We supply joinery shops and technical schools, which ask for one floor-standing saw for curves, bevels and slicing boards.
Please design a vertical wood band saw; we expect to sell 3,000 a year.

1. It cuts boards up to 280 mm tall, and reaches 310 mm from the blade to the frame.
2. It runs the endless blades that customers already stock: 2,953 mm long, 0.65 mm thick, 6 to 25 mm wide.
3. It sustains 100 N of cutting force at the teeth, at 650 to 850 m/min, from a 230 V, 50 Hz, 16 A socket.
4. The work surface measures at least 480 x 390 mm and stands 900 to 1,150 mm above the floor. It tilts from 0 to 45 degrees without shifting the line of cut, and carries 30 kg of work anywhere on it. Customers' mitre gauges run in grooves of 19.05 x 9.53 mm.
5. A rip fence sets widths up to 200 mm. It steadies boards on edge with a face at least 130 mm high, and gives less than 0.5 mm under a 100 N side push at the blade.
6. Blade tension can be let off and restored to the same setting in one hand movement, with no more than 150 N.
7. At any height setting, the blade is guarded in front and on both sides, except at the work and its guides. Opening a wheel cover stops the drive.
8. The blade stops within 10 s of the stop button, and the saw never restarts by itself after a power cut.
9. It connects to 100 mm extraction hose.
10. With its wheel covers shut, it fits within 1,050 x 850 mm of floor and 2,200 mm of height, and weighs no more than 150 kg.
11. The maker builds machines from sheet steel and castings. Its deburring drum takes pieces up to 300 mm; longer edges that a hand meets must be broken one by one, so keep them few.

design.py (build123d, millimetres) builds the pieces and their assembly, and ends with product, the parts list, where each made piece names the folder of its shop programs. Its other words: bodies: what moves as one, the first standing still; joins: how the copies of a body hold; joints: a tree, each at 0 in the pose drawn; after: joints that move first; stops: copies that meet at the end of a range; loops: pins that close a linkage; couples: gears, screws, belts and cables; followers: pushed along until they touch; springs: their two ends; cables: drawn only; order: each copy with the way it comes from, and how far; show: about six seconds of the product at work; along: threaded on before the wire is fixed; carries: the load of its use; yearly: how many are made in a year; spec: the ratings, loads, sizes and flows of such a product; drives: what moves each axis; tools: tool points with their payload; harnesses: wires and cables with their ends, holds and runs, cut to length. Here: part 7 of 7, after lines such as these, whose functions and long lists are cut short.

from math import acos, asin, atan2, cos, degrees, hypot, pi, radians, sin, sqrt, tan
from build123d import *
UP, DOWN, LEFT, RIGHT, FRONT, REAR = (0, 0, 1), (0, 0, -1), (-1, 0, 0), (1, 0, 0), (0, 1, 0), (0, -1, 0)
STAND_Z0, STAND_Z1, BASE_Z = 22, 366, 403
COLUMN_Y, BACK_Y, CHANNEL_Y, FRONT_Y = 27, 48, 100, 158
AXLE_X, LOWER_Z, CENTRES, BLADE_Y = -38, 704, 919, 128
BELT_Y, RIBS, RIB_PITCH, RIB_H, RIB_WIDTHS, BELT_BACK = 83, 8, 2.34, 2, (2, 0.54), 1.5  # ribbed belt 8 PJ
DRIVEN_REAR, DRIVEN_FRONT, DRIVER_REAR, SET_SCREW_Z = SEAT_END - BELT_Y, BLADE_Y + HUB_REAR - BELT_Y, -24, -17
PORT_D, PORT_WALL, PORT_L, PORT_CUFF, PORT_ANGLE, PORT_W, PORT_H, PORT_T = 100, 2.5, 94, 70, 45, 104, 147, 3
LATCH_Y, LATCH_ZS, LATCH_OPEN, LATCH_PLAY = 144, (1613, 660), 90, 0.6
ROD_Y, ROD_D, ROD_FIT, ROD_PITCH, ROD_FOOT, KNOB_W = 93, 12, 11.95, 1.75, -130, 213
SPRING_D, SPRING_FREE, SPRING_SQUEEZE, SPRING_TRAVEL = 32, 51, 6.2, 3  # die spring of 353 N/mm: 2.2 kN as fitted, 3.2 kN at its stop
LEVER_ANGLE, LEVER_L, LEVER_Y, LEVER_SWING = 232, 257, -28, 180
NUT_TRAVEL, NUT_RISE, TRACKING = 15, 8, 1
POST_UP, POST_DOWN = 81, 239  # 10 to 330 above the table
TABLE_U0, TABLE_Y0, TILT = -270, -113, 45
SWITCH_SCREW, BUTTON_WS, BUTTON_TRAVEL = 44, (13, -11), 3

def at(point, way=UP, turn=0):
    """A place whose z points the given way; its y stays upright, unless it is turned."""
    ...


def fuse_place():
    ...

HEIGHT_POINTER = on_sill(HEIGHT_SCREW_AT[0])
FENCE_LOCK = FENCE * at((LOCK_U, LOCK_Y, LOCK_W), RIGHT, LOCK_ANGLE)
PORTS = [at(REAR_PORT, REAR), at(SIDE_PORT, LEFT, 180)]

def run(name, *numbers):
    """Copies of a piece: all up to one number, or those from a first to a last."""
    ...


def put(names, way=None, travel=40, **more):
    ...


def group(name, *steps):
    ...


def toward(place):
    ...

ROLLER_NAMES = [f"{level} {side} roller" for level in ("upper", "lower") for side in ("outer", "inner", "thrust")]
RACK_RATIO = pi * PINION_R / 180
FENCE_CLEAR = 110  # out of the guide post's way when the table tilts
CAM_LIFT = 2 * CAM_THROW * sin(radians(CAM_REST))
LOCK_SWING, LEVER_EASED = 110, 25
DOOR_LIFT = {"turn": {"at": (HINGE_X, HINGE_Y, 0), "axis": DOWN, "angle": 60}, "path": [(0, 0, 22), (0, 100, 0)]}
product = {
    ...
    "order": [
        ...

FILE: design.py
        group("guard", put("Blade guard"), put("Guard spacer", REAR), put("Guard side", FRONT, 60), put("Guard cover", FRONT), put("Height scale", FRONT), put("Upper shutter", UP, 420), put("Lower shutter", UP, 420)),
        put("@guard", path=[(-7, 0, 0), (0, 0, -280), (-100, 0, 0)]), put(run("Guard screw", 2), REAR), put("Height pointer", FRONT), put("Height pointer screw", toward(HEIGHT_POINTER * at((0, 0, 0), DOWN))),
        *[group(level, put(f"Guide holder-{k + 1}"), put(f"Guide tail-{k + 1}", REAR), put(run("Roller pin", 3 * k + 1, 3 * k + 3), FRONT),
                *[put([f"Roller inner-{n}", f"Roller outer-{n}"], FRONT) for n in range(3 * k + 1, 3 * k + 4)], put(f"Roller screw-{k + 1}", FRONT),
                put(run("Roller cap", 2 * k + 1, 2 * k + 2), FRONT), put(run("Roller cap screw", 2 * k + 1, 2 * k + 2), FRONT),
                put(f"Thumb screw-{3 * k + 2}", LEFT), put(f"Thumb screw-{3 * k + 3}", RIGHT), put(f"Long thumb screw-{k + 1}", RIGHT if k else LEFT), put(mount, REAR))
          for k, (level, mount) in enumerate((("upper guide", "Guide arm"), ("lower guide", "Guide foot")))],
        put("@upper guide", DOWN, 60), put("Arm screw", REAR), put("@lower guide", UP), put(run("Guide foot screw", 2), UP), put(["Thumb screw-1", "Thumb screw-4"], LEFT),

        put("Cradle", UP), put(run("Cradle bolt", 4), DOWN, 22), put("Stop nut", UP), put("Stop bolt", UP),
        group("table", put("Table"), put("Trunnion", DOWN), put(run("Trunnion bolt", 4), DOWN)), put("@table", path=[(0, 0, 80), (-600, 0, 0)]),
        put("Trunnion pin", REAR), put("Table lock washer", REAR), put("Table lock lever", REAR), put("Tilt pointer", REAR), put("Tilt pointer screw", REAR),
        put("Table insert", UP), put("Blade", in_place="wound"), put("Table pin", LEFT),  # the endless blade is fed through the slits of table, shelf, guard and column
        group("lower guard", put("Lower guard"), put("Lower guard channel", REAR), put("Lower guard arm", DOWN), put("Lower guard pin", DOWN)), put("@lower guard", path=[(0, 55, 0), (0, 0, -30), (0, 170, 0)]), put("Lower guard screw", UP),
        group("rail", put("Rail"), put("Rail scale", UP), put("Rail cap", LEFT), put("Rail cap-2", RIGHT), put(run("Rail cap screw", 2), LEFT), put(run("Rail cap screw", 3, 4), RIGHT)),
        put("@rail", FRONT), put(run("Rail bolt", 3), DOWN),
        group("fence",
              group("fence arm", put("Fence plate"), put("Tube pad", UP), put("Fence tube", UP), put("Fence glide", DOWN), put("Tube plug", FRONT), put("Tube plug-2", REAR)),
              put("Saddle"), put("Lens", UP), put("Clamp leaf", LEFT, 150), put(run("Saddle nut", 2), LEFT, 90), put(run("Saddle nut", 3, 4), RIGHT), put("Lock cam", FRONT), put("Cam rod", LEFT, 150),
              put("Saddle cap", LEFT), put("Saddle cap-2", RIGHT), put(run("Saddle cap screw", 2), LEFT), put(run("Saddle cap screw", 3, 4), RIGHT),
              put("Lock handle", toward(FENCE_LOCK * at((0, 0, 0), RIGHT))), put("@fence arm", UP), put(run("Fence plate screw", 4), UP),
              group("fence face", put("Fence"), put("Slot nut", FRONT, 240), put("Slot nut-2", FRONT, 120)),
              put("@fence face", UP), put(run("Fence sleeve", 2), RIGHT, 55), put(run("Fence lever", 2), RIGHT, 60)),
        put("@fence", UP, 60),

        group("upper door", put("Upper door"), put(run("Hinge sleeve", 2), RIGHT), put("Latch stud", LEFT), put("Latch screw", RIGHT), put("Door window", REAR), put(run("Window rivet", 4), REAR)),
        group("lower door", put("Lower door"), put(run("Hinge sleeve", 3, 4), RIGHT), put("Latch stud-2", LEFT), put("Latch screw-2", RIGHT)),
        put("@upper door", **DOOR_LIFT), put("@lower door", **DOOR_LIFT),
        put(run("Latch wave washer", 2), LEFT), put(run("Latch knob", 2), LEFT), put(run("Latch axle", 2), LEFT),

        put(run("Gland", 2), REAR), put("Grommet", REAR), put("Fuse holder", toward(fuse_place())), put("Lamp", LEFT), put(run("Lamp screw", 4), LEFT, 70), put(run("Cable clip", 3), REAR), put(run("Clip screw", 3), REAR),
        put("Mains plug", UP), put("Earth washer", FRONT, 135), put("Earth nut", FRONT, 135), put(["Switch case", "Start button", "Stop button"], FRONT, 70), put(run("Switch screw", 2), FRONT),
    ],
    "show": [
        {"move": {"upper latch": LATCH_OPEN, "lower latch": LATCH_OPEN, "post lock": -180, "fence lock": LOCK_SWING, "table lock": -90, "release lever": LEVER_EASED}, "seconds": 0.3},
        {"move": {"upper door": 100, "lower door": 100, "release lever": LEVER_SWING, "slide": SPRING_SQUEEZE}, "seconds": 0.8},
        {"move": {"release lever": LEVER_EASED, "slide": 0}, "seconds": 0.5},
        {"move": {"release lever": 0, "tension knob": 360, "slide": -ROD_PITCH}, "seconds": 0.4},
        {"move": {"motor": 760, "handwheel": -200 / RACK_RATIO, "fence": FENCE_CLEAR}, "seconds": 1.4, "steady": True},
        {"move": {"upper door": 0, "lower door": 0, "handwheel": POST_UP / RACK_RATIO}, "seconds": 0.8},
        {"move": {"upper latch": 0, "lower latch": 0, "table": TILT}, "seconds": 0.8},
        {"move": {"table lock": 0, "post lock": 0, "fence lock": 0, "start button": BUTTON_TRAVEL}, "seconds": 0.2},
        {"move": {"motor": 3600, "start button": 0, **{name: 3600 for name in ROLLER_NAMES}}, "seconds": 1.2, "steady": True},
    ],
    "spec": {
        "size": [940, 700, 1915], "grams": 128000,
        "volts": 230, "watts": 2200,
        "mates": [["Motor plate-1", "IEC 90 B14 bell"], ["Motor plate-1", "PCD 115"], ["Motor case-1", "IEC 90 B14 motor"], ["Dust port-1", "hose 100"], ["Dust port-2", "hose 100"],
                  ["Table-1", "mitre groove 19.05 x 9.53"], ["Spindle-1", "keyed shaft 30"], ["Driven pulley-1", "keyed hub 30", [AXLE_X, BELT_Y + DRIVEN_FRONT, LOWER_Z], FRONT],
                  ["Lower wheel-1", "keyed hub 30"], ["Motor pulley-1", "keyed hub 24"],
                  ["Spindle-1", "shaft seat 6205"], ["Bearing case-1", "housing seat 6205"], ["Spindle-1", "shaft seat 6306"], ["Bearing case-1", "housing seat 6306"],
                  ["Upper axle-1", "shaft seat 6203"], ["Upper wheel-1", "housing seat 6203"]],
        "work": [{"drive": "motor", "by": "motor", "out": "lower wheel", "newtons": 20000, "rated": 10100},
                 {"drive": "handwheel", "by": "hand", "out": "guide post", "travel": POST_UP + POST_DOWN, "newtons": 35},
                 {"drive": "tension knob", "by": "hand", "out": "tension nut", "travel": NUT_TRAVEL + NUT_RISE, "newtons": 2200},
                 {"drive": "release lever", "by": "arm", "out": "lifter", "travel": round(CAM_LIFT, 1), "newtons": 2200}],
        "flows": [{"of": "air", "in": (AXLE_X, FRONT_Y - 5, BASE_Z + 60), "out": tuple((place * Pos(0, 0, PORT_T) * Rot(-PORT_ANGLE, 0, 0) * Pos(0, 0, PORT_L - 2)).position)} for place in PORTS],
        "loads": [{"on": "Upper wheel-1", "newtons": 3200, "way": DOWN}, {"on": "Lower wheel-1", "newtons": 3200, "way": UP}],
    },
}
